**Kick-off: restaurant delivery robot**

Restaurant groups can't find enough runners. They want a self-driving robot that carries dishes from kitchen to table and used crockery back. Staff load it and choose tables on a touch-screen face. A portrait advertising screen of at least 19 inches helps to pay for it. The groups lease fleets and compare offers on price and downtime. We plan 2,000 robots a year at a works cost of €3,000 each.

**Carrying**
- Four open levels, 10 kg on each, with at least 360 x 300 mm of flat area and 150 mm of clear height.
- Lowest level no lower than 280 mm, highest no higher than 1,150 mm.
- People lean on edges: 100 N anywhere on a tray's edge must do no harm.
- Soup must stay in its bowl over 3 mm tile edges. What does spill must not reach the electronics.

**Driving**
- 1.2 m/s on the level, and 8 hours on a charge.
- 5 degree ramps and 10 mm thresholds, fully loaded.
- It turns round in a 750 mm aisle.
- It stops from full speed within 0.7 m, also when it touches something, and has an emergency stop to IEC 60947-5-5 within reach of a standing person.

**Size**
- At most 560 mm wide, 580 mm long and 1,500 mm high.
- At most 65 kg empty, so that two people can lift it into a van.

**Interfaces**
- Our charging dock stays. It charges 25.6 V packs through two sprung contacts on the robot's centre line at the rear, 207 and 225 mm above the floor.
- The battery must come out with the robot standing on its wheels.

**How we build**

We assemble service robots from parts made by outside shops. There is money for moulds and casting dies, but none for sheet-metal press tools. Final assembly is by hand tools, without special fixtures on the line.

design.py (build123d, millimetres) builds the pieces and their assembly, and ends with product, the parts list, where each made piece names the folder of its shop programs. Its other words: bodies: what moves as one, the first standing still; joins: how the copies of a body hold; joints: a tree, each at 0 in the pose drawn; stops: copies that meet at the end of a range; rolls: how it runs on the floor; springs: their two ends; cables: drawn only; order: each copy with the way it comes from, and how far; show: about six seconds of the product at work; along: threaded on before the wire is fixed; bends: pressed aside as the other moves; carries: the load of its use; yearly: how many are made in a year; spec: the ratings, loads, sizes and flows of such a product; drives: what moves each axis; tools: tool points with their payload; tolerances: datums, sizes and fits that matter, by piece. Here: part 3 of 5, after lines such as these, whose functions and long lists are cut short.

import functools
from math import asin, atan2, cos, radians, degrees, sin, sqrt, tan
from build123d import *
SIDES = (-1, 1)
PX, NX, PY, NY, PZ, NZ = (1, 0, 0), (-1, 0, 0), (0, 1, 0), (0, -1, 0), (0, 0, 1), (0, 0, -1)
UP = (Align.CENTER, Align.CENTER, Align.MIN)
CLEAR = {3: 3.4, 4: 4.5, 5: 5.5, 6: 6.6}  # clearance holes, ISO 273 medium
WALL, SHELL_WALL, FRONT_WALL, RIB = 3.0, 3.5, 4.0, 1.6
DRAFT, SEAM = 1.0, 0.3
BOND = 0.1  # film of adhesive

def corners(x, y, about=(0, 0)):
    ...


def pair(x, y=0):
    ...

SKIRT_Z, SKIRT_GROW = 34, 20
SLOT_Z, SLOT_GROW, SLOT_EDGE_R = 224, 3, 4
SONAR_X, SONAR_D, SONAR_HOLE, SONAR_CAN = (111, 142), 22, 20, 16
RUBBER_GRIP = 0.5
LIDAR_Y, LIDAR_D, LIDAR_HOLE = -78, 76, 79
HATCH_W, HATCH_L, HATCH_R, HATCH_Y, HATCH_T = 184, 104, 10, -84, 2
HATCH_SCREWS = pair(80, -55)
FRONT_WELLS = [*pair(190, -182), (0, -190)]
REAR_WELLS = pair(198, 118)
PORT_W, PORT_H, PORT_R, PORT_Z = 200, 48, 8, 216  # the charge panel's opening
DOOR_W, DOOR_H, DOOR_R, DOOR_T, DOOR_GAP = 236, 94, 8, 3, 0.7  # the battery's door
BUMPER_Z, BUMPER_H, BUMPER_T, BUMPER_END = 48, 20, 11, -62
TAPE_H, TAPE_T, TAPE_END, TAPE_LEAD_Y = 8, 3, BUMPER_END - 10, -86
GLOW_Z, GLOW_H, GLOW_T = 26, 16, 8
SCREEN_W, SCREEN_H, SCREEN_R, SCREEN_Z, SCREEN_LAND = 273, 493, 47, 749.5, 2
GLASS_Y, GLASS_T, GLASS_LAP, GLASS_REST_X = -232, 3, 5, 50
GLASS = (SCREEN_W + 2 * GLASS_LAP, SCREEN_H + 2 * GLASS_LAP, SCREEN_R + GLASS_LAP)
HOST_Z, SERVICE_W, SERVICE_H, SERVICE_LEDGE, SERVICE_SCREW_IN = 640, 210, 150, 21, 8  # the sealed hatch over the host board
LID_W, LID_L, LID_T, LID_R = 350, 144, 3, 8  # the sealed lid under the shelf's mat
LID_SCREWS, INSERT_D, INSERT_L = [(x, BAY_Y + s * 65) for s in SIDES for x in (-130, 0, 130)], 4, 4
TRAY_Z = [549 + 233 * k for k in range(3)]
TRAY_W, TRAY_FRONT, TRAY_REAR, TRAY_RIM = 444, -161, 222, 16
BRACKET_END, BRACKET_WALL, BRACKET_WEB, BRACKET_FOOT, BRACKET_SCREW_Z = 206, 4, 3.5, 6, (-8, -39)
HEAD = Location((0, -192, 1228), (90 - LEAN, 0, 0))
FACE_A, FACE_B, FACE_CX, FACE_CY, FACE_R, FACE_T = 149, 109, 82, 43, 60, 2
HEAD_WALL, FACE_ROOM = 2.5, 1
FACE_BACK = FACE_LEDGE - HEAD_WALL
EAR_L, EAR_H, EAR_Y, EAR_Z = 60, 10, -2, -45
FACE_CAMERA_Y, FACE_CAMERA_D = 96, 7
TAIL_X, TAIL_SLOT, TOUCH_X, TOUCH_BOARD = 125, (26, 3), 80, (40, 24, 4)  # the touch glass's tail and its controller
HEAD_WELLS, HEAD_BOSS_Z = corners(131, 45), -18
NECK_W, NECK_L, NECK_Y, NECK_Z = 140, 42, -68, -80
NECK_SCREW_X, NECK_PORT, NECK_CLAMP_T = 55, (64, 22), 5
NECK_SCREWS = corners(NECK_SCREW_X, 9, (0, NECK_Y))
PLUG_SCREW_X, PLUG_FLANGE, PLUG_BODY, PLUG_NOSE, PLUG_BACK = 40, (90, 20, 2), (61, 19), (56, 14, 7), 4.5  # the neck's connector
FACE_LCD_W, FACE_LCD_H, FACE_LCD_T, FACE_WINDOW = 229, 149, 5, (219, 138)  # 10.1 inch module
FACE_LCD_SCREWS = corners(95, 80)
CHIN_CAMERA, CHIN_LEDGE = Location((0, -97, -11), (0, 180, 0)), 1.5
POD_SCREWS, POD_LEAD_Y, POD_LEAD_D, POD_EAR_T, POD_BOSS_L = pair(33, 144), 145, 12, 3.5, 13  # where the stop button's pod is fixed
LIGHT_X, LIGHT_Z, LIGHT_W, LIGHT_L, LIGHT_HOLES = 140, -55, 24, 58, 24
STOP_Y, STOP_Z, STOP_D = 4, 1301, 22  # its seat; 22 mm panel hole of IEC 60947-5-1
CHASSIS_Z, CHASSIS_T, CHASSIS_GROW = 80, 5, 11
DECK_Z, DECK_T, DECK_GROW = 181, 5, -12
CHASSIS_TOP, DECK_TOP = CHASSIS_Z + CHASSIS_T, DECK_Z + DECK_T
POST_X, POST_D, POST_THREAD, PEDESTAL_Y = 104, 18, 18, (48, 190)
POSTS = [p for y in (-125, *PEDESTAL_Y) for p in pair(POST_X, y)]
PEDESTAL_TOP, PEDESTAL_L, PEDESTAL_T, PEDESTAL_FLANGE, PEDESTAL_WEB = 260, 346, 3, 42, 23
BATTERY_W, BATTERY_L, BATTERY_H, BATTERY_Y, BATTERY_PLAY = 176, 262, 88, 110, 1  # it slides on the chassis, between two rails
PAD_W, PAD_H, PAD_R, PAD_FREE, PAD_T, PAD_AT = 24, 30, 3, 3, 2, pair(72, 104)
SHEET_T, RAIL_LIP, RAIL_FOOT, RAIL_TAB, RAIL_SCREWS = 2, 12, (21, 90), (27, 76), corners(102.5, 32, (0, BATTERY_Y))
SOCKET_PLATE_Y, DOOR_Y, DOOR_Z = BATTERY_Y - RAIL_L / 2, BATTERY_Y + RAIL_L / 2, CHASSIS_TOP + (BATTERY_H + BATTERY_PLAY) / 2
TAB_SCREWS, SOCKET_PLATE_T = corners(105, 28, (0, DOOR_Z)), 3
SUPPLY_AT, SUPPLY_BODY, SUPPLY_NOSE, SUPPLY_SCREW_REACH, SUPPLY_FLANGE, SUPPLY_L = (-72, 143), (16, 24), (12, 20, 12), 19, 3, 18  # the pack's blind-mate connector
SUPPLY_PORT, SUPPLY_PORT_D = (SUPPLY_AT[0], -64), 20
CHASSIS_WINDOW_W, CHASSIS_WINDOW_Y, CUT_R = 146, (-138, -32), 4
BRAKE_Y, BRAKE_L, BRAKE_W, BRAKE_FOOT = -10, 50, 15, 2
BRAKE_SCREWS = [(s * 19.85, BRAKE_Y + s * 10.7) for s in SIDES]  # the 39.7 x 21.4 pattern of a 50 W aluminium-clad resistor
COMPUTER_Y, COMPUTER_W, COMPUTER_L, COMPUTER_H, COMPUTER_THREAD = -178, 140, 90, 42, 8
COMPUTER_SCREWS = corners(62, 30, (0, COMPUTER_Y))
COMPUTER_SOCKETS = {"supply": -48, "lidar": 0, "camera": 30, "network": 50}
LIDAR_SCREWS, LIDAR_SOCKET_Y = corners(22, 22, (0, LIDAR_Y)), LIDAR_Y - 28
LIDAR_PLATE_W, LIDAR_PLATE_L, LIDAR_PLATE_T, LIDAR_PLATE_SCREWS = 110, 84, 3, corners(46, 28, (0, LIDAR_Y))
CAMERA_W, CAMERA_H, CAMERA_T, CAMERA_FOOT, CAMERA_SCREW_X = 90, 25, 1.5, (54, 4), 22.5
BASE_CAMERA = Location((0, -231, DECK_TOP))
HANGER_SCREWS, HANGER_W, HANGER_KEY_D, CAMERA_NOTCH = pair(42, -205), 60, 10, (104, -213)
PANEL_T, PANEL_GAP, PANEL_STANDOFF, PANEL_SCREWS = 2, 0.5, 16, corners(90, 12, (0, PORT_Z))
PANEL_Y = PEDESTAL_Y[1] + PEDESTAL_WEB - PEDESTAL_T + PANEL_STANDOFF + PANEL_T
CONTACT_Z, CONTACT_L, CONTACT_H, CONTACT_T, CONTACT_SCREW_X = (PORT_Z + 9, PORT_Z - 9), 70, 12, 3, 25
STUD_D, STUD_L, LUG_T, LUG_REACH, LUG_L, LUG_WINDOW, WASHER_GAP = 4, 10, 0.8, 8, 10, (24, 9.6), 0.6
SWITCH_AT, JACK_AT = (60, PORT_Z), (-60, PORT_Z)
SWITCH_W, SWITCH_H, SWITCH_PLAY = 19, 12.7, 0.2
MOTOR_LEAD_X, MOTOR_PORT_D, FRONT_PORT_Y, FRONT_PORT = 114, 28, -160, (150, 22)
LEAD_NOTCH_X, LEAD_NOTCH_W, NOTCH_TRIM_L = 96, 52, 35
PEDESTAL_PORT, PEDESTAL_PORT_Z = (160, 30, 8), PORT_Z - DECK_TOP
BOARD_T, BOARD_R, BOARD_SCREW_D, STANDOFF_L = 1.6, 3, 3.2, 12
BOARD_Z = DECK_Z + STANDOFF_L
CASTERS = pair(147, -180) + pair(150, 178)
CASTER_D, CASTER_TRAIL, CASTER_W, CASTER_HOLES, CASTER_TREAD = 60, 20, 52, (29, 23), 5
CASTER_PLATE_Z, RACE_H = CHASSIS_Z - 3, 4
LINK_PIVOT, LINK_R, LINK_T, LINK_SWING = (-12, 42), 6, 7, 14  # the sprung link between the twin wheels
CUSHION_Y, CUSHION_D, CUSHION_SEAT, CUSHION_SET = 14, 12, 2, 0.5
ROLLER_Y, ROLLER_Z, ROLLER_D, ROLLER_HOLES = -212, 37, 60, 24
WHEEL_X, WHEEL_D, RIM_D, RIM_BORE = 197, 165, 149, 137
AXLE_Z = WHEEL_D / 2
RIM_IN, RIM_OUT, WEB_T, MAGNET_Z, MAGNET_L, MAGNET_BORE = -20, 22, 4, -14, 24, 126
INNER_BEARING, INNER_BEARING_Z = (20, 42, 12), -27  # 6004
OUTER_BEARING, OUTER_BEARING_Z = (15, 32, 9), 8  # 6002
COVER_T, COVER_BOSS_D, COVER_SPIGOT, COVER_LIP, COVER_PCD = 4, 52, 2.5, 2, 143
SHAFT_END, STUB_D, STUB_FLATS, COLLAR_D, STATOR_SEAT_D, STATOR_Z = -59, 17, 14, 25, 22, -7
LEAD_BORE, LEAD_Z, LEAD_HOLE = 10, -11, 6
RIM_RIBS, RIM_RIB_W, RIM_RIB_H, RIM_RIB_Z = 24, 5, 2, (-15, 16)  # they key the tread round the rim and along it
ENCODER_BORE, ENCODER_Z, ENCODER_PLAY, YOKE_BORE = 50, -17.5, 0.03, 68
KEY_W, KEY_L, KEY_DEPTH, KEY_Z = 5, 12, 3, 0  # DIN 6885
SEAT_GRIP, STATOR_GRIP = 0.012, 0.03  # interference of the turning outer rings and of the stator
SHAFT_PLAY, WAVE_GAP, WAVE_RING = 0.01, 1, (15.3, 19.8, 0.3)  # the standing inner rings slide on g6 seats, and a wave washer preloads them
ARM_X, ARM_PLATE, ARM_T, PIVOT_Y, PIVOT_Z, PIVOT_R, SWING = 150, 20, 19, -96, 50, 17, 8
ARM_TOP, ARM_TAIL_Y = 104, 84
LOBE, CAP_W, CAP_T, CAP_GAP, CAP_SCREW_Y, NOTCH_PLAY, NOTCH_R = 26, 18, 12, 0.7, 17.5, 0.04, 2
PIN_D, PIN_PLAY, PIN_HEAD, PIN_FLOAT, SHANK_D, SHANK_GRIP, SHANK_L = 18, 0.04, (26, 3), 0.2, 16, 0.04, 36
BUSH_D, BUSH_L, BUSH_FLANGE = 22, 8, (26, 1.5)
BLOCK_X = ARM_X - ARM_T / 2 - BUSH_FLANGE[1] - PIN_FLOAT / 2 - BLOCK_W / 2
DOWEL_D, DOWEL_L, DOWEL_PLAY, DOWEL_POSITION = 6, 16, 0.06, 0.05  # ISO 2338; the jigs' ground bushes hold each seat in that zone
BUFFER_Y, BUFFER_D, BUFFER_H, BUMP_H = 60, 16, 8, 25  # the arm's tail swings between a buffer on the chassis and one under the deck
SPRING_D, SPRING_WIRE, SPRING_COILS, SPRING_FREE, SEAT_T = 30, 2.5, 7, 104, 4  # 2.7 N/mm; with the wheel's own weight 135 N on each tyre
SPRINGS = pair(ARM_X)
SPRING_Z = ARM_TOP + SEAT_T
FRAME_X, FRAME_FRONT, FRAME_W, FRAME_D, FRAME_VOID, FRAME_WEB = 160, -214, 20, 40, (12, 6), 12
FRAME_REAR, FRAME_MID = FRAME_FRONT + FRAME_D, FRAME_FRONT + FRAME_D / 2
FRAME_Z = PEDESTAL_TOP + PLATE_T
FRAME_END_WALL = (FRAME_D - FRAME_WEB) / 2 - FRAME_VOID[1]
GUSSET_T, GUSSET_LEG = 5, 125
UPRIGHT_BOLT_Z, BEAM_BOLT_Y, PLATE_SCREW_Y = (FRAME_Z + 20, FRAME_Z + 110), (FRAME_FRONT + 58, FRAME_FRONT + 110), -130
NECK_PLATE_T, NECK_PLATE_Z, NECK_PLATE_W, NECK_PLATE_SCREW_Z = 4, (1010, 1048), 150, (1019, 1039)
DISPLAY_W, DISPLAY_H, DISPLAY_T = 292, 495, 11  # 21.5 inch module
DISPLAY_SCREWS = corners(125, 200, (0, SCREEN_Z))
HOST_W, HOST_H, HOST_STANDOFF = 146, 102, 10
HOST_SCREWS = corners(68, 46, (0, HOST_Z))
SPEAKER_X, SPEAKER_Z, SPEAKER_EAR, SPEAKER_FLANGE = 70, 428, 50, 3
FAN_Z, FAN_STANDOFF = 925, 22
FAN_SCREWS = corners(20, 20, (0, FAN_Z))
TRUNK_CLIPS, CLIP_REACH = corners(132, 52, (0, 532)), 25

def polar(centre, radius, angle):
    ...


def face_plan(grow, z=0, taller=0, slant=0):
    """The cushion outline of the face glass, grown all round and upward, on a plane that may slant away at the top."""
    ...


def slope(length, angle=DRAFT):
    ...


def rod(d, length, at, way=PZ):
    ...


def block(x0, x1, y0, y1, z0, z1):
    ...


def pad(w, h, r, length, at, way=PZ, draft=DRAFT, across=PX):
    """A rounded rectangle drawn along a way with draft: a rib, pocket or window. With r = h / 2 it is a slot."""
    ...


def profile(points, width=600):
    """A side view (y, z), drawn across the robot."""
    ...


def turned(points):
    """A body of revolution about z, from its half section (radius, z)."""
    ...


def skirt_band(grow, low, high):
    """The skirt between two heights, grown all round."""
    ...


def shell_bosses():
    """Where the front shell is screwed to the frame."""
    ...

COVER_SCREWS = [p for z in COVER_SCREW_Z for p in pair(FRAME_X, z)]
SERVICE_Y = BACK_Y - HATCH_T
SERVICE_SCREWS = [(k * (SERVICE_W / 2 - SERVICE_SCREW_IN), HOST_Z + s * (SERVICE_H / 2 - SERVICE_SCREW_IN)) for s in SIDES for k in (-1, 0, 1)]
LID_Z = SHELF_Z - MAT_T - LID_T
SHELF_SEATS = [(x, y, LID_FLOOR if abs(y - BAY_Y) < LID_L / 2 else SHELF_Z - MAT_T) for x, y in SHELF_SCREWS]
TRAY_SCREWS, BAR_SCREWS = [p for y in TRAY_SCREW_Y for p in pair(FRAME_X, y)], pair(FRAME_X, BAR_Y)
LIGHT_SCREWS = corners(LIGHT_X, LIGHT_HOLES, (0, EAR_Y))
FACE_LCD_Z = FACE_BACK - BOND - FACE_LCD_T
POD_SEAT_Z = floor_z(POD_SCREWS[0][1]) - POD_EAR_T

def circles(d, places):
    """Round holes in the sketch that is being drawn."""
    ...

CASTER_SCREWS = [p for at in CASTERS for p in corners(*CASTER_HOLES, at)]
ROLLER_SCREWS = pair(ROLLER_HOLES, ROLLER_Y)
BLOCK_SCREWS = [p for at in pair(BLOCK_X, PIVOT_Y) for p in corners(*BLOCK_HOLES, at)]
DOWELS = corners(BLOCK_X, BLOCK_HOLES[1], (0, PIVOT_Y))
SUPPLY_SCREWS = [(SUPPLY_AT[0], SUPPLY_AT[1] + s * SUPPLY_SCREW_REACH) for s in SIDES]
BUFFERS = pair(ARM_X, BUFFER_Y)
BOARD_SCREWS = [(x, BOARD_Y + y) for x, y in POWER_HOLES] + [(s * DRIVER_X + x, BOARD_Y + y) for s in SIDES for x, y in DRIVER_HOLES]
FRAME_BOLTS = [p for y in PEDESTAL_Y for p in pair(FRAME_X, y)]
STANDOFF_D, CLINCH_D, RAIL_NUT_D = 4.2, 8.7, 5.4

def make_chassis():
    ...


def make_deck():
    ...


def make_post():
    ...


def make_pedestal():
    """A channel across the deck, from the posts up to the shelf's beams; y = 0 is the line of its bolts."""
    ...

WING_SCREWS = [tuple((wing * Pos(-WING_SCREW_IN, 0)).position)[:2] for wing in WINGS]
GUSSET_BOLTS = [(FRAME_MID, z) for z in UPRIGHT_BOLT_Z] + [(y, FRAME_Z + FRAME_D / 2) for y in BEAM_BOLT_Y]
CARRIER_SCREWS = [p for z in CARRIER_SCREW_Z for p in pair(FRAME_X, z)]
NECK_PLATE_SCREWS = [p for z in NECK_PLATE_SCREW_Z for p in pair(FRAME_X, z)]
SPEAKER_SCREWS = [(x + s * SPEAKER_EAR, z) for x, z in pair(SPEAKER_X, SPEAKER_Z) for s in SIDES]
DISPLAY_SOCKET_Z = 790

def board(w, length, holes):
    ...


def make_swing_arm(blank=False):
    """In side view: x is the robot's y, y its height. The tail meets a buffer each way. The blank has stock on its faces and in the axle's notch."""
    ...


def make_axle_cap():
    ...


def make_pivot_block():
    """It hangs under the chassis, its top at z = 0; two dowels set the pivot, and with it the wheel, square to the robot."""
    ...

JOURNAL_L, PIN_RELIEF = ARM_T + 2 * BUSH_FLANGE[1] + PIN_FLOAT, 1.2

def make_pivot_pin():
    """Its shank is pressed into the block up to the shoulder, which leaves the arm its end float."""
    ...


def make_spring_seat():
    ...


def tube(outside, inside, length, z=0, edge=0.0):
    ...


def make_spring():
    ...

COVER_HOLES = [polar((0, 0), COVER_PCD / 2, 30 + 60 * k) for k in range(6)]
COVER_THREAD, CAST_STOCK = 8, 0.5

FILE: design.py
CUP_SEAT_R, CUP_FLOOR = (OUTER_BEARING[1] - SEAT_GRIP) / 2, OUTER_BEARING_Z + OUTER_BEARING[2]
COVER_SEAT_R, COVER_BOSS_Z = (INNER_BEARING[1] - SEAT_GRIP) / 2, INNER_BEARING_Z + INNER_BEARING[2]
SPIGOT_PLAY = 0.05


def rim_r(z):
    return RIM_D / 2 - slope(z - RIM_IN)


def rim_ribs(start=RIM_RIB_Z[0]):
    """As cast they begin at the mouth; there they are turned away, so that the tread wraps both their ends."""
    return [pad(RIM_RIB_W + 2 * slope(RIM_IN - start), 2 * RIM_RIB_H, 0, RIM_RIB_Z[1] - start, (*polar((0, 0), rim_r(start), a), start), PZ, DRAFT, (*polar((0, 0), 1, a + 90), 0))
            for a in [360 * (k + 0.5) / RIM_RIBS for k in range(RIM_RIBS)]]


def make_hub_cup(cast=False):
    """The turning cup: its bore takes the magnet ring, its boss the outer bearing. As cast it has stock on both."""
    bore, seat, web, shoulder = RIM_BORE / 2, CUP_SEAT_R, RIM_OUT - WEB_T, MAGNET_Z + MAGNET_L
    if cast:
        mouth = [(bore - 0.4, RIM_IN - CAST_STOCK), (rim_r(RIM_IN - CAST_STOCK), RIM_IN - CAST_STOCK)]
        pocket = [(seat - 2.2, CUP_FLOOR - 0.3), (seat - 0.8, CUP_FLOOR - 0.3), (seat - 0.3, OUTER_BEARING_Z)]
    else:
        mouth = [(bore, shoulder), (bore, RIM_IN + 0.5), (bore + 0.5, RIM_IN), (rim_r(RIM_IN), RIM_IN)]
        pocket = [(seat - 2.22, CUP_FLOOR), (seat, CUP_FLOOR), (seat, OUTER_BEARING_Z + 0.5), (seat + 0.5, OUTER_BEARING_Z)]
    with BuildPart() as part:
        add(turned([*mouth, (rim_r(RIM_OUT - 1), RIM_OUT - 1), (rim_r(RIM_OUT) - 1, RIM_OUT), (0, RIM_OUT), (0, web + 0.5), (seat - 2.35, web + 0.5), *pocket, (seat + 4, OUTER_BEARING_Z),
                    (seat + 4.5, web - 1.5), (seat + 6, web), (bore - 3, web), (bore - 1.4, web - 1.5), (bore - 1.2, shoulder)]))
        add([pad(bore - seat - 2, 3, 0, 3.5, (*polar((0, 0), (bore + seat + 4) / 2, a), web + 0.5), NZ, 5, (*polar((0, 0), 1, a), 0)) for a in range(0, 360, 60)])
        add(rim_ribs(RIM_IN - CAST_STOCK) if cast else rim_ribs())
        if not cast:
            for x, y in COVER_HOLES:
                add([rod(3, COVER_THREAD, (x, y, RIM_IN)), rod(2.5, COVER_THREAD + 1.5, (x, y, RIM_IN))], mode=Mode.SUBTRACT)
    return part.part


REGISTER_R = (ENCODER_BORE - ENCODER_PLAY) / 2


def make_hub_cover(cast=False):
    """Closes the cup on a spigot, and carries the inner bearing, and round it the encoder's ring on a turned register."""
    spigot, seat, back, top, boss = (RIM_BORE - SPIGOT_PLAY) / 2, COVER_SEAT_R, RIM_IN - COVER_T, RIM_IN + COVER_SPIGOT, COVER_BOSS_D / 2
    if cast:
        flange = [(RIM_D / 2, RIM_IN + CAST_STOCK), (spigot + 0.5, RIM_IN + CAST_STOCK), (spigot + 0.3, top)]
        register = [(boss + 2, ENCODER_Z + CAST_STOCK), (REGISTER_R + 0.5, ENCODER_Z + CAST_STOCK), (REGISTER_R + 0.4, COVER_BOSS_Z)]
        pocket = [(seat - 0.3, COVER_BOSS_Z), (seat - 0.9, INNER_BEARING_Z + 0.3), (seat - 4.8, INNER_BEARING_Z + 0.3)]
    else:
        flange = [(RIM_D / 2, RIM_IN), (spigot, RIM_IN), (spigot, top - 0.5), (spigot - 0.5, top)]
        register = [(boss + 2.1, ENCODER_Z), (REGISTER_R, ENCODER_Z), (REGISTER_R, COVER_BOSS_Z - 0.5), (REGISTER_R - 0.5, COVER_BOSS_Z)]
        pocket = [(seat + 0.5, COVER_BOSS_Z), (seat, COVER_BOSS_Z - 0.5), (seat, INNER_BEARING_Z), (seat - 4.82, INNER_BEARING_Z)]
    with BuildPart() as part:
        add(turned([(seat - 5, INNER_BEARING_Z - COVER_LIP), (boss - 1, INNER_BEARING_Z - COVER_LIP), (boss - 0.6, back - 1), (boss + 0.4, back), (RIM_D / 2 - 0.2, back), *flange,
                    (spigot - 3, top), (spigot - 3.5, RIM_IN), (boss + 2.6, RIM_IN), *register, *pocket]))
        if not cast:
            with Locations(*COVER_HOLES):
                Hole(CLEAR[3] / 2)
    return part.part


TREAD = (RIM_IN, RIM_OUT - 1)


def make_tyre():
    low, high = TREAD
    with BuildPart() as part:
        with BuildSketch(Plane.XZ) as sketch:
            with BuildLine():
                crown_line = ThreePointArc((WHEEL_D / 2 - 1, low), (WHEEL_D / 2, (low + high) / 2), (WHEEL_D / 2 - 1, high))
                Polyline(crown_line @ 1, (rim_r(high), high), (rim_r(low), low), crown_line @ 0)
            make_face()
            fillet(sketch.vertices().sort_by(Axis.X)[-2:], 3)
        revolve(axis=Axis.Z)
        add(rim_ribs(), mode=Mode.SUBTRACT)
    return part.part


STUB_END = ARM_X + ARM_T / 2 - WHEEL_X
WAVE_Z = OUTER_BEARING_Z - WAVE_GAP

SHAFT_STEPS = [(STUB_D, SHAFT_END, STUB_END), (INNER_BEARING[0] - SHAFT_PLAY, STUB_END, COVER_BOSS_Z), (COLLAR_D, COVER_BOSS_Z, STATOR_Z), (STATOR_SEAT_D + STATOR_GRIP, STATOR_Z, WAVE_Z),
               (OUTER_BEARING[0] - SHAFT_PLAY, WAVE_Z, CUP_FLOOR)]  # diameter, from, to
SHAFT_EDGE, LEAD_DEPTH = 0.5, LEAD_Z + 4 - SHAFT_END


def make_wheel_shaft():
    """The fixed axle: two flats for the clamp, a keyway for the stator, and a bore for the leads; the phases leave it upward, the encoder's lead downward."""
    with BuildPart() as part:
        for d, start, end in SHAFT_STEPS:
            add(rod(d, end - start, (0, 0, start)))
        rings = part.edges().filter_by(GeomType.CIRCLE)
        chamfer([e for k, side in ((0, 1), (1, 1), (3, 2), (4, 2)) for e in rings if abs(2 * e.radius - SHAFT_STEPS[k][0]) + abs(e.arc_center.Z - SHAFT_STEPS[k][side]) < 1e-4], SHAFT_EDGE)
        add([block(-10, 10, s * STUB_FLATS / 2, s * 12, SHAFT_END, STUB_END) for s in SIDES], mode=Mode.SUBTRACT)
        add(pad(KEY_L, KEY_W, KEY_W / 2, 5, (0, STATOR_SEAT_D / 2 - KEY_DEPTH, KEY_Z), PY, 0, PZ), mode=Mode.SUBTRACT)
        add([rod(LEAD_BORE, LEAD_DEPTH, (0, 0, SHAFT_END)), rod(LEAD_HOLE, 2 * COLLAR_D, (0, -COLLAR_D, LEAD_Z), PY)], mode=Mode.SUBTRACT)
    return part.part


# ---------------------------------------------------------------- bought parts


def make_stator():
    """27 wound teeth on a yoke, with a web and a keyed hub."""
    core, stack, yoke = MAGNET_Z + 1, MAGNET_L - 2, 41
    with BuildPart() as part:
        add([tube(2 * yoke, YOKE_BORE, stack, core), tube(70, 30, 4, -2), tube(34, STATOR_SEAT_D, 14, STATOR_Z, 0.6)])
        with BuildSketch(Plane.XY.offset(core)):
            with PolarLocations(yoke - 1, 27):
                Polygon((0, -2.5), (19, -2.5), (19, -6), (22.2, -6), (22.2, 6), (19, 6), (19, 2.5), (0, 2.5), align=None)
        extrude(amount=stack)
        with BuildSketch(Plane.XY.offset(core - 4)):
            with PolarLocations(yoke + 2, 27):
                Polygon((0, -4.2), (15, -6), (15, 6), (0, 4.2), align=None)
        extrude(amount=stack + 8)
        add(block(-KEY_W / 2, KEY_W / 2, 0, STATOR_SEAT_D / 2 + 2.3, -10, 10), mode=Mode.SUBTRACT)
    return part.part


def make_magnet_ring():
    """30 magnets on a steel ring."""
    with BuildPart() as part:
        add(tube(RIM_BORE - 0.05, MAGNET_BORE + 5, MAGNET_L, MAGNET_Z, 0.6))
        with BuildSketch(Plane.XY.offset(MAGNET_Z + 1)):
            with PolarLocations(MAGNET_BORE / 2 + 1.5, 30):
                Rectangle(3, 12)
        extrude(amount=MAGNET_L - 2)
    return part.part


def make_encoder_head():
    """It is centred in the stator's yoke. The driver learns the angle between magnets and tracks at its first run, and stores it."""
    r = (YOKE_BORE - 2 * ENCODER_PLAY) / 2
    return turned([(22, -14), (r, -14), (r, -2.5), (r - 0.5, -2), (28, -2), (28, -12.4), (22, -12.4)])


def make_encoder_ring():
    return tube(66, ENCODER_BORE, COVER_BOSS_Z - ENCODER_Z, ENCODER_Z)


def make_key():
    return pad(KEY_L - 0.1, KEY_W, KEY_W / 2, KEY_W, (0, STATOR_SEAT_D / 2 - KEY_DEPTH, KEY_Z), PY, 0, PZ)


def make_lead_grommet():
    r = (LEAD_BORE + RUBBER_GRIP) / 2
    return turned([(3.8, -1.5), (6.5, -1.5), (6.5, 0), (r, 0), (r, 5), (r - 0.5, 6), (3.8, 6)])


def make_trim(w, h, r, depth, high=1.2):
    """Rubber that lines a cut opening for the leads; its flange lies on z = 0."""
    with BuildPart() as part:
        for grow, start, length, mode in ((2, 0, high, Mode.ADD), (RUBBER_GRIP / 2, -depth, depth, Mode.ADD), (-1.2, -depth, depth + high, Mode.SUBTRACT)):
            add(rod(w + 2 * grow, length, (0, 0, start)) if w == h else pad(w + 2 * grow, h + 2 * grow, h / 2 + grow if 2 * r == h else r + grow, length, (0, 0, start), PZ, 0), mode=mode)
    return part.part


def make_notch_trim(lap=4, wall=1.2, pinch=0.1):
    """A rubber channel that grips the chassis round three sides of a notch, which opens toward +x."""
    with BuildPart() as part:
        for grow, start, length, mode in ((lap, -wall, wall + pinch, Mode.ADD), (lap, CHASSIS_T - pinch, wall + pinch, Mode.ADD), (0, 0, CHASSIS_T, Mode.ADD), (-wall, -wall, CHASSIS_T + 2 * wall, Mode.SUBTRACT)):
            add(pad(2 * (NOTCH_TRIM_L + grow), LEAD_NOTCH_W + 2 * grow, CUT_R + grow, length, (NOTCH_TRIM_L, 0, start), PZ, 0), mode=mode)
        split(bisect_by=Plane.YZ.offset(NOTCH_TRIM_L), keep=Keep.BOTTOM)
    return part.part


def make_cable_clip():
    with BuildPart() as part:
        add([block(-8, 8, -8, 8, 0, 2), block(-2, 2, -3, 3, 0, CLIP_REACH), rod(18.4, 6, (0, -3, CLIP_REACH), PY)])
        add([rod(16, 6, (0, -3, CLIP_REACH), PY), block(-1, 1, -3, 3, CLIP_REACH, 2 * CLIP_REACH)], mode=Mode.SUBTRACT)
    return part.part


def make_lead_sleeve():
    return tube(LEAD_HOLE - 0.05, LEAD_HOLE - 0.65, 8)


def bearing_ring(size, outer):
    bore, outside, width = size
    parting, ball, edge = (bore + 0.318 * (outside - bore) + 0.1 * outer) / 2, width / 10, 0.5
    face = (outside if outer else bore) / 2
    lead_in = -edge if outer else edge
    track = [(parting, 0), (parting, width / 2 - ball), (parting - ball, width / 2), (parting, width / 2 + ball), (parting, width)]
    return turned([*track, (face + lead_in, width), (face, width - edge), (face, edge), (face + lead_in, 0)])


def make_wave_washer():
    (bore, outside, t), high = WAVE_RING, WAVE_GAP + 0.2
    with BuildLine() as rims:
        for d in (bore, outside):
            Spline([(*polar((0, 0), d / 2, a), (high - t) * (1 - cos(radians(3 * a))) / 2) for a in range(0, 360, 15)], periodic=True)
    with BuildPart() as part:
        add(Solid.extrude(Face.make_surface_from_curves(*rims.edges()), (0, 0, t)))
    return part.part


def make_bush():
    r, (flange, thick) = BUSH_D / 2 + 0.02, BUSH_FLANGE
    return turned([(PIN_D / 2, -thick), (flange / 2, -thick), (flange / 2, 0), (r, 0), (r, BUSH_L - 0.5), (r - 0.5, BUSH_L), (PIN_D / 2, BUSH_L)])


def make_dowel():
    r, edge = DOWEL_D / 2, DOWEL_D / 10
    return turned([(0, 0), (r - edge, 0), (r, edge), (r, DOWEL_L - edge), (r - edge, DOWEL_L), (0, DOWEL_L)])


def make_buffer(high):
    return turned([(0, -CHASSIS_T), (2.5, -CHASSIS_T), (2.5, 0), (BUFFER_D / 2, 0), (BUFFER_D / 2, high - 0.5), (BUFFER_D / 2 - 0.5, high), (0, high)])


def make_caster_plate():
    with BuildPart() as part:
        with BuildSketch(Plane.XY.offset(CASTER_PLATE_Z)):
            RectangleRounded(2 * CASTER_HOLES[0] + 14, 2 * CASTER_HOLES[1] + 14, 6)
            circles(CLEAR[5], corners(*CASTER_HOLES))
        extrude(amount=CHASSIS_Z - CASTER_PLATE_Z)
        add([rod(44, RACE_H, (0, 0, CASTER_PLATE_Z), NZ), rod(10, 15, (0, 0, CASTER_PLATE_Z), NZ)])
    return part.part


FORK_TOP, CUSHION_TOP, LINK_TOP = CASTER_PLATE_Z - RACE_H, CASTER_PLATE_Z - 2 * RACE_H, LINK_PIVOT[1] + LINK_R


def make_caster_fork():
    """The swivelling head; the roof of its slot stops the link each way."""
    knee = LINK_PIVOT[0] - slope(LINK_R, LINK_SWING / 2)
    with BuildPart() as part:
        add(rod(44, RACE_H, (0, 0, FORK_TOP), NZ))
        add(profile([(-21, CUSHION_TOP), (-21, 38), (-15, 34), (-6, 36), (1, 50), (7, 58), (7, CUSHION_TOP)], 13))
        add(profile([(-30, 20), (-30, LINK_TOP), (knee, LINK_TOP), (knee + 30, LINK_TOP + slope(30, LINK_SWING)), (knee + 30, 20)], LINK_T + 0.4), mode=Mode.SUBTRACT)
        add(rod(6, 13, (-6.5, *LINK_PIVOT), PX))
        add([rod(10.1, 12, (0, 0, FORK_TOP), NZ), rod(CUSHION_D, CUSHION_SEAT, (0, CUSHION_Y, CUSHION_TOP))], mode=Mode.SUBTRACT)
    return part.part


def make_caster_link():
    axle = (CASTER_TRAIL, CASTER_D / 2)
    with BuildPart() as part:
        add(profile([(-21, LINK_TOP), (22, LINK_TOP), (27, 32), (16, 24), (-21, 37)], LINK_T))
        add([rod(16, 13, (-6.5, *axle), PX), rod(CUSHION_D, 3, (0, CUSHION_Y, LINK_TOP), NZ)])
        add([rod(d, 13, (-6.5, *at), PX) for d, at in ((6.1, LINK_PIVOT), (8.1, axle))], mode=Mode.SUBTRACT)
    return part.part


def make_caster_cushion():
    """A polyurethane spring, which damps as it gives."""
    return rod(CUSHION_D, CUSHION_TOP + CUSHION_SEAT - LINK_TOP + CUSHION_SET, (0, CUSHION_Y, LINK_TOP - CUSHION_SET))


TREAD_IN, RIM_R = 8, CASTER_D / 2 - CASTER_TREAD
CASTER_RIM = [(RIM_R, TREAD_IN), (RIM_R, 14), (RIM_R + 1, 14), (RIM_R + 1, 20), (RIM_R, 20), (RIM_R, CASTER_W / 2)]  # a rib keys the tread


def make_caster_wheel():
    half = [(4, 6.7), (12, 6.7), (12, TREAD_IN), *CASTER_RIM, (20, CASTER_W / 2), (18, CASTER_W / 2 - 2), (0, CASTER_W / 2 - 2)]
    return turned([(r, -z) for r, z in half[::-1]] + half)


def make_caster_tread():
    r, out = CASTER_D / 2, CASTER_W / 2
    return turned([(r - 3, TREAD_IN), (r, TREAD_IN + 3), (r, out - 3), (r - 3, out), *CASTER_RIM[::-1]])


def make_roller_fork():
    with BuildPart() as part:
        with BuildSketch(Plane.XY.offset(CASTER_PLATE_Z)):
            RectangleRounded(2 * ROLLER_HOLES + 14, 40, 5)
            circles(CLEAR[5], pair(ROLLER_HOLES))
        extrude(amount=CHASSIS_Z - CASTER_PLATE_Z)
        with BuildSketch(Plane.YZ.offset(12), Plane.YZ.offset(-15)) as sketch:
            Polygon((-20, CASTER_PLATE_Z), (-8, ROLLER_Z - 9), (8, ROLLER_Z - 9), (20, CASTER_PLATE_Z), align=None)
        extrude(amount=3)
        add(rod(8, 30, (-15, 0, ROLLER_Z), PX))
    return part.part


def make_roller_wheel():
    return tube(ROLLER_D, 8.1, 23.6, -11.8, 2)


def make_battery():
    """Its plug stands on its front end; a handle lies sunk in its rear end."""
    (x, z), (nose_w, nose_h, nose_l) = SUPPLY_AT, SUPPLY_NOSE
    with BuildPart() as part:
        Box(BATTERY_W, BATTERY_L, BATTERY_H, align=UP)
        fillet(part.edges(), 3)
        add(pad(nose_w, nose_h, 2, nose_l, (x, -BATTERY_L / 2, z - CHASSIS_TOP), NY, 0))
        chamfer(part.edges().group_by(Axis.Y)[0], 1.5)
        add(pad(96, 48, 6, 22, (0, BATTERY_L / 2, BATTERY_H / 2), NY, 0), mode=Mode.SUBTRACT)
        add(block(-48, 48, BATTERY_L / 2 - 5, BATTERY_L / 2, BATTERY_H / 2 + 8, BATTERY_H / 2 + 24))
    return part.part


def make_battery_socket():
    """Its flange bears on z = 0, and it opens downward; its contacts float, and find the battery's plug."""
    mouth, (nose_w, nose_h, nose_l) = -SOCKET_PLATE_T - PAD_T / 2, SUPPLY_NOSE
    with BuildPart() as part:
        with BuildSketch():
            RectangleRounded(SUPPLY_BODY[0], 2 * SUPPLY_SCREW_REACH + 10, 4)
            circles(CLEAR[3], [(0, s * SUPPLY_SCREW_REACH) for s in SIDES])
        extrude(amount=SUPPLY_FLANGE)
        add(pad(*SUPPLY_BODY, 3, SUPPLY_L - mouth, (0, 0, mouth), PZ, 0))
        add(pad(nose_w + 0.4, nose_h + 0.4, 2.2, nose_l, (0, 0, mouth), PZ, 0), mode=Mode.SUBTRACT)
    return part.part


def make_lug():
    """A ring terminal whose crimp barrel stands upright."""
    with BuildPart() as part:
        with BuildSketch():
            Circle(4)
            with Locations((LUG_REACH / 2, 0)):
                SlotCenterToCenter(LUG_REACH, 4.4)
            Circle(2.15, mode=Mode.SUBTRACT)
        extrude(amount=LUG_T)
        add(rod(4, LUG_L, (LUG_REACH, 0, 0)))
    return part.part


def make_brake_resistor():
    with BuildPart() as part:
        Box(BRAKE_L, BRAKE_W, BRAKE_W, align=UP)
        with BuildSketch():
            with Locations(*[(x, y - BRAKE_Y) for x, y in BRAKE_SCREWS]):
                Rectangle(10, 7.6)
                Circle(CLEAR[3] / 2, mode=Mode.SUBTRACT)
        extrude(amount=BRAKE_FOOT)
        add(rod(3, BRAKE_L + 20, (-BRAKE_L / 2 - 10, 0, BRAKE_W / 2), PX))
    return part.part


def make_computer():
    """A fanless computer with four threads in its floor, and its sockets on top."""
    with BuildPart() as part:
        Box(COMPUTER_W, COMPUTER_L, COMPUTER_H, align=UP)
        add([rod(4, COMPUTER_THREAD, (x, y - COMPUTER_Y, 0)) for x, y in COMPUTER_SCREWS], mode=Mode.SUBTRACT)
        Box(COMPUTER_W - 32, COMPUTER_L, 1.5, align=UP, mode=Mode.SUBTRACT)
        with Locations((0, -18, COMPUTER_H - 8)), GridLocations(9, 1, 15, 1):
            Box(5, 54, 8, align=UP, mode=Mode.SUBTRACT)
        with Locations(*[(x, FRONT_PORT_Y - COMPUTER_Y, COMPUTER_H) for x in COMPUTER_SOCKETS.values()]):
            Box(15, 12, 4, align=UP)
    return part.part


LIDAR_BASE_H, LIDAR_HEAD_H, LIDAR_SOCKET_H = 47, 28, 6


def make_lidar_base():
    with BuildPart() as part:
        add([rod(LIDAR_D, LIDAR_BASE_H, (0, 0, 0)), rod(20, LIDAR_BASE_H + 12, (0, 0, 0)), pad(14, 8, 0, LIDAR_SOCKET_H, (0, LIDAR_SOCKET_Y - LIDAR_Y, 0), NZ, 0)])
        add([rod(3, 8, (x, y - LIDAR_Y, 0)) for x, y in LIDAR_SCREWS], mode=Mode.SUBTRACT)
    return part.part


def make_lidar_head():
    with BuildPart() as part:
        Cylinder(LIDAR_D / 2, LIDAR_HEAD_H, align=UP)
        fillet(part.edges().group_by(Axis.Z)[-1], 3)
        add([rod(20.1, 12, (0, 0, 0)), *(rod(12, 8, (x, -LIDAR_D / 2, 13), PY) for x, _ in pair(11))], mode=Mode.SUBTRACT)
    return part.part


CAMERA_SOCKET = (37, CAMERA_H / 2 + 3, CAMERA_T + CAMERA_H / 2)


def make_depth_camera():
    z = CAMERA_T + CAMERA_H / 2
    with BuildPart() as part:
        with BuildSketch(Plane.XZ):
            with Locations((0, z)):
                SlotOverall(CAMERA_W, CAMERA_H)
        extrude(amount=CAMERA_H / 2, both=True)
        chamfer(part.edges().group_by(Axis.Y)[-1], 2)
        add(block(CAMERA_SOCKET[0] - 5, CAMERA_SOCKET[0] + 5, 0, CAMERA_SOCKET[1], z - 3, z + 3))
        add([rod(9, 1, (x, -CAMERA_H / 2, z), PY) for x in (-30, -12, 8, 28)], mode=Mode.SUBTRACT)
        add([rod(3, 6, (x, CAMERA_H / 2, z), NY) for x, _ in pair(CAMERA_SCREW_X)], mode=Mode.SUBTRACT)
    return part.part


SONAR_L = 16


def make_sonar():
    r = SONAR_CAN / 2
    return turned([(0, 0.6), (r - 0.5, 0.6), (r, 0.1), (r, -10), (6, -10), (6, -SONAR_L), (0, -SONAR_L)])


def make_tape_switch(side=-1):
    with BuildPart() as part:
        add(skirt_band(TAPE_T, BUMPER_Z - TAPE_H / 2 + 0.5, BUMPER_Z + TAPE_H / 2 - 0.5))
        split(bisect_by=Plane((0, side * (1 - TAPE_END), 0), z_dir=(0, side, 0)), keep=Keep.TOP)
        add(skirt_band(BOND, SKIRT_Z, 70), mode=Mode.SUBTRACT)
    return part.part


def make_glow_strip():
    with BuildPart() as part:
        add(skirt_band(-SHELL_WALL - BOND, GLOW_Z, GLOW_Z + GLOW_H))
        add(skirt_band(-SHELL_WALL - GLOW_T, GLOW_Z - 1, GLOW_Z + GLOW_H + 1), mode=Mode.SUBTRACT)
        fillet(part.edges().group_by(Axis.Z)[0], 3)
    return part.part


def make_rocker():
    with BuildPart() as part:
        add([block(-SWITCH_W / 2, SWITCH_W / 2, -SWITCH_H / 2, SWITCH_H / 2, -11, 0), block(-10.5, 10.5, -7.5, 7.5, 0, 2)])
        add([block(x - 0.4, x + 0.4, -2.4, 2.4, -17.1, -11) for x, _ in pair(3.5)])
        with BuildSketch(Plane.XZ):
            Polygon((-8.3, 2), (8.3, 2), (8.3, 5.1), (-8.3, 3), align=None)
        extrude(amount=5, both=True)
        with BuildSketch(Plane.XZ):
            for s in SIDES:  # its two spring barbs
                Polygon(*[(s * (SWITCH_W / 2 + out), z) for out, z in ((0, -PANEL_T), (0, -9), (0.6, -PANEL_T - 0.1))][::s], align=None)
        extrude(amount=2.5, both=True)
    return part.part


def make_jack():
    return turned([(0, -13), (3.25, -13), (3.25, -8), (4, -8), (4, 0), (5, 0), (5, 2), (2.85, 2), (2.85, -7), (1.05, -7), (1.05, 0), (0, 0)])


def make_nut(d, flats, height):
    with BuildPart() as part:
        with BuildSketch():
            RegularPolygon(flats / 2, 6, major_radius=False)
            Circle(d / 2, mode=Mode.SUBTRACT)
        extrude(amount=height)
    return part.part


STOP_L = 30


def make_stop_button():
    """Its flange bears on z = 0; the mushroom points up."""
    r = STOP_D / 2
    return turned([(0, -STOP_L), (r - 2, -STOP_L), (r - 2, -14), (r, -14), (r, 0), (r + 3, 0), (r + 3, 3), (8, 3), (8, 9), (20, 9), (20, 15), (16, 19), (0, 21)])


def make_screen_glass():
    return pad(*GLASS, GLASS_T, (0, 0, 0), PZ, 0)


def make_face_glass():
    with BuildPart() as part:
        extrude(face_plan(0), amount=FACE_T, dir=NZ)
        with Locations((0, FACE_CAMERA_Y)):
            Hole(FACE_CAMERA_D / 2)
    return part.part


def make_display():
    """Its back lies on z = 0, and it looks up."""
    with BuildPart() as part:
        Box(DISPLAY_W, DISPLAY_H, DISPLAY_T, align=UP)
        add(block(-134, 134, -238, 238, DISPLAY_T - 1, DISPLAY_T), mode=Mode.SUBTRACT)
        add(block(-20, 20, DISPLAY_SOCKET_Z - SCREEN_Z, DISPLAY_SOCKET_Z - SCREEN_Z + 10, -16, 0))
        add([rod(4, 7, (x, z - SCREEN_Z, 0)) for x, z in DISPLAY_SCREWS], mode=Mode.SUBTRACT)
    return part.part


def make_face_display():
    with BuildPart() as part:
        Box(FACE_LCD_W, FACE_LCD_H, FACE_LCD_T, align=UP)
        with BuildSketch():
            with Locations(*FACE_LCD_SCREWS):
                RectangleRounded(10, 12, 1)
            circles(3.2, FACE_LCD_SCREWS)
        extrude(amount=1)
        add(block(-45, 25, -45, -15, -4, 0))
    return part.part


def make_touch_controller():
    w, length, high = TOUCH_BOARD
    return pad(w, length, 2, high, (0, 0, 0), NZ, 0)


PLUG_Z, NECK_SOCKET_Z, PLUG_MEET = NECK_Z + HEAD_WALL + NECK_CLAMP_T, NECK_Z - NECK_PLATE_T, NECK_Z + 2


def make_neck_connector(plug):
    """The plug in the head or the socket under it, which meet as the head is put on; the flange bears on z = 0, the leads leave on top."""
    (w, length, t), (nose_w, nose_h, nose_l) = PLUG_FLANGE, PLUG_NOSE
    reach = (PLUG_Z - PLUG_MEET) if plug else (PLUG_MEET - NECK_SOCKET_Z)
    with BuildPart() as part:
        with BuildSketch():
            RectangleRounded(w, length, 4)
            circles(CLEAR[3], pair(PLUG_SCREW_X))
        extrude(amount=t)
        add(pad(*PLUG_BODY, PLUG_BODY[1] / 2, reach + PLUG_BACK, (0, 0, -reach), PZ, 0))
        if plug:
            add(pad(nose_w, nose_h, nose_h / 2, nose_l, (0, 0, -reach), NZ, 0))
            chamfer(part.edges().group_by(Axis.Z)[0], 1.5)
        else:
            add(pad(nose_w + 0.2, nose_h + 0.2, nose_h / 2 + 0.1, nose_l + 0.5, (0, 0, -reach), PZ, 0), mode=Mode.SUBTRACT)
    return part.part


def make_host_board():
    """An Android board under its heat sink, with sockets along its edges; it faces up."""
    with BuildPart() as part:
        add(board(HOST_W, HOST_H, [(x, z - HOST_Z) for x, z in HOST_SCREWS]))
        add([block(x - 1, x + 1, -22, 22, BOARD_T, 16) for x in range(-20, 21, 5)] + [block(-21, 21, -22, 22, BOARD_T, 5)])
        add([block(s * (HOST_W / 2 - 16), s * HOST_W / 2, -30, 30, BOARD_T, 14) for s in SIDES])
        add([block(-60, 60, s * (HOST_H / 2 - 8), s * HOST_H / 2, BOARD_T, 12) for s in SIDES])
    return part.part


SPEAKER_D = 38


def make_speaker():
    with BuildPart() as part:
        add([pad(88, 44, 6, SPEAKER_D, (0, 0, 0), PZ, 0), pad(2 * SPEAKER_EAR + 10, 12, 6, SPEAKER_FLANGE, (0, 0, 0), PZ, 0)])
        add(pad(70, 32, 16, 5, (0, 0, SPEAKER_D), NZ, 50), mode=Mode.SUBTRACT)
        with Locations(*pair(SPEAKER_EAR)):
            Hole(CLEAR[3] / 2)
    return part.part


FAN_T = 15


def make_fan():
    with BuildPart() as part:
        with BuildSketch():
            RectangleRounded(50, 50, 4)
            Circle(23.5, mode=Mode.SUBTRACT)
            Circle(11)
            with PolarLocations(17, 7):
                Rectangle(15, 3, rotation=20)
            circles(CLEAR[3], [(x, z - FAN_Z) for x, z in FAN_SCREWS])
        extrude(amount=FAN_T)
    return part.part


def make_antenna():
    return pad(12, 46, 3, 6, (0, 0, 0), PZ, 0)


def make_face_camera():
    with BuildPart() as part:
        add([block(-15, 15, -5, 5, -5, 0), rod(FACE_CAMERA_D - 0.4, -FACE_BACK - 0.2, (0, 0, 0))])
    return part.part


def make_microphone():
    return pad(10, 10, 2, 26, (0, 0, 0), NZ, 0)


def make_standoff(length):
    return tube(STANDOFF_D, 3, length)


def make_insert():
    return tube(INSERT_D, 3, INSERT_L, -INSERT_L)


def make_clinch_nut(d, shank, across, high):
    return turned([(d / 2, -0.9), (shank / 2, -0.9), (shank / 2, 0), (across / 2, 0), (across / 2, high), (d / 2, high)])


HEADS = {"ISO4762": {3: (5.5, 3, 2.5), 4: (7, 4, 3), 5: (8.5, 5, 4), 6: (10, 6, 5)}, "ISO7380": {3: (5.7, 1.65, 2), 4: (7.6, 2.2, 2.5), 5: (9.5, 2.75, 3), 6: (10.5, 3.3, 4)},
         "ISO10642": {3: (6.72, 1.86, 2), 4: (8.96, 2.48, 2.5)}, "TAPPING": {2.9: (5.5, 2.4, 2), 3.5: (6.6, 2.9, 2.5), 4.2: (8, 3.5, 3)}}  # head across, head high, key


@functools.cache
def make_screw(name):
    standard, size = name.split()
    d, length = map(float, size.lstrip("M").split("x"))
    across, high, key = HEADS[standard][d]
    r, big = d / 2, across / 2
    tip = [(0.1 * d, -length), (r, 0.8 * d - length)] if standard == "TAPPING" else [(0.38 * d, -length), (r, 0.12 * d - length)]
    head = {"ISO4762": [(r, 0), (big, 0), (big, 0.9 * high), (0.9 * big, high)], "ISO7380": [(r, 0), (big, 0), (big, 0.15 * high), (0.8 * big, 0.65 * high), (0.5 * big, high)],
            "ISO10642": [(r, -high), (big, 0)], "TAPPING": [(r, 0), (big, 0), (big, 0.55 * high), (0.65 * big, high)]}[standard]
    top = head[-1][1]
    with BuildPart() as part:
        add(turned([(0, -length), *tip, *head, (0, top)]))
        with BuildSketch(Plane.XY.offset(top)):
            RegularPolygon(key / 2, 6, major_radius=False)
        extrude(amount=-0.55 * high, mode=Mode.SUBTRACT)
    return part.part


# ---------------------------------------------------------------- where the pieces stand; side -1 is copy 1


def facing(way, at, across=None):
    return Plane(at, x_dir=across, z_dir=way).location


def on_level(places, z, way=PZ):
    return [facing(way, (x, y, z)) for x, y in places]


def on_wall(places, y, way):
    return [facing(way, (x, y, z), NX if way == PY else PX) for x, z in places]


def within(frames, places):
    return [frame * place for frame in frames for place in places]


WHEELS = [facing((s, 0, 0), (s * WHEEL_X, 0, AXLE_Z), (0, s, 0)) for s in SIDES]
PINS = [facing((-s, 0, 0), (s * (ARM_X + JOURNAL_L / 2), PIVOT_Y, PIVOT_Z), (0, -s, 0)) for s in SIDES]
PEDESTALS = [Pos(0, y, DECK_TOP) * Rot(0, 0, turn) for y, turn in zip(PEDESTAL_Y, (0, 180))]
CAMERAS = [BASE_CAMERA, HEAD * CHIN_CAMERA]
PANEL = facing(PY, (0, PANEL_Y, PORT_Z), NX)
JACK = PANEL * Pos(-JACK_AT[0], JACK_AT[1] - PORT_Z)
CONTACTS = [PANEL * Pos(0, z - PORT_Z) for z in CONTACT_Z]
LUGS = within(CONTACTS, [facing(NZ, (0, 0, 0), PX)])
CASTER_AXLES = [(x, y + CASTER_TRAIL, CASTER_D / 2) for x, y in CASTERS]
BATTERY_SOCKET = facing(NY, (SUPPLY_AT[0], SOCKET_PLATE_Y - SOCKET_PLATE_T, SUPPLY_AT[1]), PX)
LIGHTS = [HEAD * Pos(s * LIGHT_X, EAR_Y, LIGHT_Z) * Rot(0, 0, 90 - 90 * s) for s in SIDES]
BRACKETS = [Pos(x, 0, z) for z in TRAY_Z for x, _ in pair(FRAME_X)]
CARRIER_Y, WEB_Y, REAR_WEB_Y = FRAME_FRONT - SHEET_T, PEDESTAL_Y[0] - PEDESTAL_WEB, PEDESTAL_Y[1] + PEDESTAL_WEB
HOST_Y, FAN_Y = CARRIER_Y + HOST_STANDOFF, CARRIER_Y + FAN_STANDOFF
CAP_Z = AXLE_Z - STUB_FLATS / 2 - CAP_T
NECK_PLUG, NECK_SOCKET = HEAD * Pos(0, NECK_Y, PLUG_Z), HEAD * facing(NZ, (0, NECK_Y, NECK_SOCKET_Z), PX)
MIC_Y = -99

# Screws: the size, and where each head bears
SCREWS = {
    "Caster screw": ("ISO7380 M5x8", on_level(CASTER_SCREWS + ROLLER_SCREWS, CASTER_PLATE_Z, NZ)),
    "Rail screw": ("ISO7380 M5x8", on_level(RAIL_SCREWS, CHASSIS_TOP + SHEET_T)),
    "Socket plate screw": ("ISO7380 M4x8", on_wall(TAB_SCREWS, SOCKET_PLATE_Y - SOCKET_PLATE_T, NY)),
    "Door screw": ("ISO7380 M4x8", on_wall(TAB_SCREWS, DOOR_Y + DOOR_T, PY)),
    "Post screw": ("ISO4762 M6x16", on_level(POSTS, CHASSIS_Z, NZ)),
    "Deck screw": ("ISO4762 M6x20", on_level(POSTS[:2], DECK_TOP) + on_level(POSTS[2:], DECK_TOP + PEDESTAL_T)),
    "Block screw": ("ISO4762 M6x16", on_level(BLOCK_SCREWS, CHASSIS_TOP)),
    "Cap screw": ("ISO4762 M6x25", on_level(corners(ARM_X, CAP_SCREW_Y), CAP_Z, NZ)),  # tightened in turn to 5 N m and no more: the shaft under the cap is hollow
    "Lower seat screw": ("ISO7380 M4x10", on_level(SPRINGS, SPRING_Z)),
    "Upper seat screw": ("ISO7380 M4x8", on_level(SPRINGS, DECK_Z - SEAT_T, NZ)),
    "Hub screw": ("ISO7380 M3x10", within(WHEELS, on_level(COVER_HOLES, RIM_IN - COVER_T, NZ))),
    "Hanger screw": ("ISO7380 M3x6", on_level(HANGER_SCREWS, DECK_Z - CAMERA_T, NZ)),
    "Computer screw": ("ISO7380 M4x12", on_level(COMPUTER_SCREWS, CHASSIS_Z, NZ)),
    "Socket screw": ("ISO7380 M3x6", on_wall(SUPPLY_SCREWS, SOCKET_PLATE_Y - SOCKET_PLATE_T - SUPPLY_FLANGE, NY)),
    "Panel screw": ("ISO7380 M3x8", on_wall(PANEL_SCREWS, PANEL_Y, PY)),

    "Contact screw": ("ISO7380 M3x5", on_wall([p for z in CONTACT_Z for p in pair(CONTACT_SCREW_X, z)], PANEL_Y - PANEL_T, NY)),
    "Lidar screw": ("ISO7380 M3x8", on_level(LIDAR_SCREWS, DECK_Z - LIDAR_PLATE_T, NZ)),
    "Lidar plate screw": ("ISO7380 M4x8", on_level(LIDAR_PLATE_SCREWS, DECK_Z - LIDAR_PLATE_T, NZ)),
    "Camera screw": ("ISO7380 M3x6", within(CAMERAS, on_wall(pair(CAMERA_SCREW_X, CAMERA_T + CAMERA_H / 2), CAMERA_H / 2 + CAMERA_T, PY))),
    "Board screw": ("ISO7380 M3x6", on_level(BOARD_SCREWS, BOARD_Z + BOARD_T) + on_level(BRAKE_SCREWS, DECK_TOP + BRAKE_FOOT)),
    "Skirt screw": ("ISO4762 M3x8", on_level(FRONT_WELLS + REAR_WELLS, DECK_TOP + WALL)),
    "Hatch screw": ("TAPPING 2.9x9.5", on_level(HATCH_SCREWS, SLOT_Z)),
    "Gusset screw": ("ISO7380 M6x16", [facing((-s, 0, 0), (s * (FRAME_X - FRAME_W / 2 - GUSSET_T), y, z)) for s in SIDES for y, z in GUSSET_BOLTS]),
    "Plate screw": ("ISO7380 M5x10", on_level(pair(FRAME_X, PLATE_SCREW_Y), PEDESTAL_TOP, NZ)),
    "Frame screw": ("ISO4762 M6x20", on_level(FRAME_BOLTS, FRAME_Z + FRAME_END_WALL)),
    "Carrier screw": ("ISO7380 M5x10", on_wall(CARRIER_SCREWS, CARRIER_Y, NY) + on_wall(NECK_PLATE_SCREWS, FRAME_FRONT - NECK_PLATE_T, NY)),
    "Display screw": ("ISO7380 M4x8", on_wall(DISPLAY_SCREWS, FRAME_FRONT, PY)),
    "Host screw": ("ISO7380 M3x6", on_wall(HOST_SCREWS, HOST_Y + BOARD_T, PY)),
    "Speaker screw": ("ISO7380 M3x8", on_wall(SPEAKER_SCREWS, FRAME_FRONT + SPEAKER_FLANGE, PY)),
    "Fan screw": ("ISO7380 M3x20", on_wall(FAN_SCREWS, FAN_Y + FAN_T, PY)),
    "Shell screw": ("TAPPING 4.2x16", on_wall([(x, z) for x, _, z in shell_bosses()], FRAME_FRONT, PY)),
    "Wing screw": ("ISO7380 M3x5", on_level(WING_SCREWS, FRAME_Z + SHEET_T)),
    "Shelf screw": ("ISO10642 M4x16", [Pos(*at) for at in SHELF_SEATS]),
    "Lid screw": ("ISO10642 M3x6", on_level(LID_SCREWS, LID_Z + LID_T)),
    "Cover screw": ("ISO7380 M4x10", on_wall(COVER_SCREWS, FRAME_REAR + WALL, PY)),
    "Service screw": ("TAPPING 2.9x9.5", on_wall(SERVICE_SCREWS, SERVICE_Y + HATCH_T, PY)),
    "Bracket screw": ("ISO4762 M5x14", within(BRACKETS, on_wall([(0, z) for z in BRACKET_SCREW_Z], FRAME_REAR + BRACKET_FOOT, PY))),
    "Tray screw": ("TAPPING 3.5x13", [place for z in TRAY_Z for place in on_level(TRAY_SCREWS, z - TRAY_RIM - BRACKET_WEB, NZ)]),
    "Bar screw": ("ISO7380 M4x12", [place for z in TRAY_Z for place in on_level(BAR_SCREWS, z - TRAY_RIM - BRACKET_WEB, NZ)]),
    "Connector screw": ("ISO7380 M3x5", within([NECK_SOCKET, NECK_PLUG], on_level(pair(PLUG_SCREW_X), PLUG_FLANGE[2]))),
    "Neck screw": ("ISO7380 M4x12", within([HEAD], on_level(NECK_SCREWS, NECK_Z - NECK_PLATE_T, NZ))),
    "Light screw": ("TAPPING 2.9x9.5", within([HEAD], on_level(LIGHT_SCREWS, LIGHT_Z + BOARD_T))),
    "Face screw": ("TAPPING 2.9x6.5", within([HEAD], on_level(FACE_LCD_SCREWS, FACE_LCD_Z, NZ))),
    "Chin screw": ("TAPPING 2.9x9.5", within(CAMERAS[1:], on_level(pair(*CAMERA_FOOT), CAMERA_T))),
    "Head screw": ("TAPPING 3.5x13", within([HEAD], on_level(HEAD_WELLS, HEAD_BOSS_Z - HEAD_WALL, NZ))),
    "Pod screw": ("TAPPING 3.5x13", within([HEAD], on_level(POD_SCREWS, POD_SEAT_Z, NZ))),
}


def screws(name):
    size, places = SCREWS[name]
    return placed(make_screw(size), places)


def placed(piece, places):
    return [place * piece for place in places]


if __name__ == "__main__":
    assembly = Compound(children=[
        # Chassis
        Pos(0, 0, CHASSIS_Z) * make_chassis(),  # Chassis-1
        *placed(make_post(), on_level(POSTS, CHASSIS_TOP)),  # Post
        Pos(0, 0, DECK_Z) * make_deck(),  # Deck-1
        *placed(make_pedestal(), PEDESTALS),  # Pedestal
        *placed(make_clinch_nut(6, CLINCH_D, 11, 4), on_level(FRAME_BOLTS, PEDESTAL_TOP - PEDESTAL_T, NZ)),  # Clinch nut
        *placed(make_trim(MOTOR_PORT_D, MOTOR_PORT_D, 0, DECK_T), on_level(pair(MOTOR_LEAD_X), DECK_TOP) + on_wall(pair(MOTOR_LEAD_X, DECK_TOP + PEDESTAL_PORT_Z), WEB_Y, NY)),  # Motor grommet
        *placed(make_trim(*PEDESTAL_PORT, PEDESTAL_T), on_wall([(0, PORT_Z)], WEB_Y, NY) + on_wall([(0, PORT_Z)], REAR_WEB_Y, PY)),  # Pedestal trim
        Pos(0, FRONT_PORT_Y, DECK_TOP) * make_trim(*FRONT_PORT, FRONT_PORT[1] / 2, DECK_T),  # Front trim-1
        Pos(*SUPPLY_PORT, DECK_TOP) * make_trim(SUPPLY_PORT_D, SUPPLY_PORT_D, 0, DECK_T),  # Battery grommet-1
        *placed(make_notch_trim(), [facing(PZ, (s * LEAD_NOTCH_X, 0, CHASSIS_Z), (s, 0, 0)) for s in SIDES]),  # Notch trim
        *placed(make_caster_plate(), [Pos(x, y) for x, y in CASTERS]),  # Caster plate
        *placed(make_caster_fork(), [Pos(x, y) for x, y in CASTERS]),  # Caster fork
        *placed(make_caster_link(), [Pos(x, y) for x, y in CASTERS]),  # Caster link
        *placed(make_caster_cushion(), [Pos(x, y) for x, y in CASTERS]),  # Caster cushion
        *placed(make_caster_wheel(), [facing(PX, at) for at in CASTER_AXLES]),  # Caster wheel
        *placed(make_caster_tread(), [facing(way, at) for at in CASTER_AXLES for way in (NX, PX)]),  # Caster tread
        Pos(0, ROLLER_Y) * make_roller_fork(),  # Roller fork-1
        facing(PX, (0, ROLLER_Y, ROLLER_Z)) * make_roller_wheel(),  # Roller wheel-1
        # Suspension
        *placed(make_pivot_block(), [Pos(s * BLOCK_X, PIVOT_Y, CHASSIS_Z) for s in SIDES]),  # Pivot block
        *placed(make_dowel(), on_level(DOWELS, CHASSIS_TOP, NZ)),  # Dowel
        *placed(make_swing_arm(), [Plane.YZ.offset(s * ARM_X - ARM_T / 2).location for s in SIDES]),  # Swing arm
        *placed(make_bush(), [facing((-k, 0, 0), (s * ARM_X + k * ARM_T / 2, PIVOT_Y, PIVOT_Z)) for s in SIDES for k in SIDES]),  # Bush
        *placed(make_pivot_pin(), PINS),  # Pivot pin
        *placed(make_axle_cap(), [Pos(s * ARM_X, 0, CAP_Z) for s in SIDES]),  # Axle cap
        *placed(make_buffer(BUFFER_H), on_level(BUFFERS, CHASSIS_TOP)),  # Buffer
        *placed(make_buffer(BUMP_H), on_level(BUFFERS, DECK_Z, NZ)),  # Bump buffer
        *placed(make_spring_seat(), on_level(SPRINGS, ARM_TOP) + on_level(SPRINGS, DECK_Z, NZ)),  # Spring seat
        *placed(make_spring(), on_level(SPRINGS, SPRING_Z)),  # Spring
        # Hub wheels
        *placed(make_wheel_shaft(), WHEELS),  # Wheel shaft
        *placed(make_key(), WHEELS),  # Key
        *placed(make_lead_grommet(), within(WHEELS, [Pos(0, 0, SHAFT_END)])),  # Lead grommet
        *placed(make_lead_sleeve(), within(WHEELS, [facing((0, -s, 0), (0, s * (COLLAR_D / 2 + 0.5), LEAD_Z)) for s in SIDES])),  # Lead sleeve
        *placed(make_stator(), WHEELS),  # Stator
        *placed(make_encoder_head(), WHEELS),  # Encoder head
        *placed(make_encoder_ring(), WHEELS),  # Encoder ring
        *placed(make_magnet_ring(), WHEELS),  # Magnet ring
        *placed(make_hub_cup(), WHEELS),  # Hub cup
        *placed(make_hub_cover(), WHEELS),  # Hub cover
        *placed(make_tyre(), WHEELS),  # Tyre
        *placed(bearing_ring(INNER_BEARING, False), within(WHEELS, [Pos(0, 0, INNER_BEARING_Z)])),  # Cover bearing inner
        *placed(bearing_ring(INNER_BEARING, True), within(WHEELS, [Pos(0, 0, INNER_BEARING_Z)])),  # Cover bearing outer
        *placed(bearing_ring(OUTER_BEARING, False), within(WHEELS, [Pos(0, 0, OUTER_BEARING_Z)])),  # Cup bearing inner
        *placed(bearing_ring(OUTER_BEARING, True), within(WHEELS, [Pos(0, 0, OUTER_BEARING_Z)])),  # Cup bearing outer
        *placed(make_wave_washer(), within(WHEELS, [Pos(0, 0, WAVE_Z)])),  # Wave washer
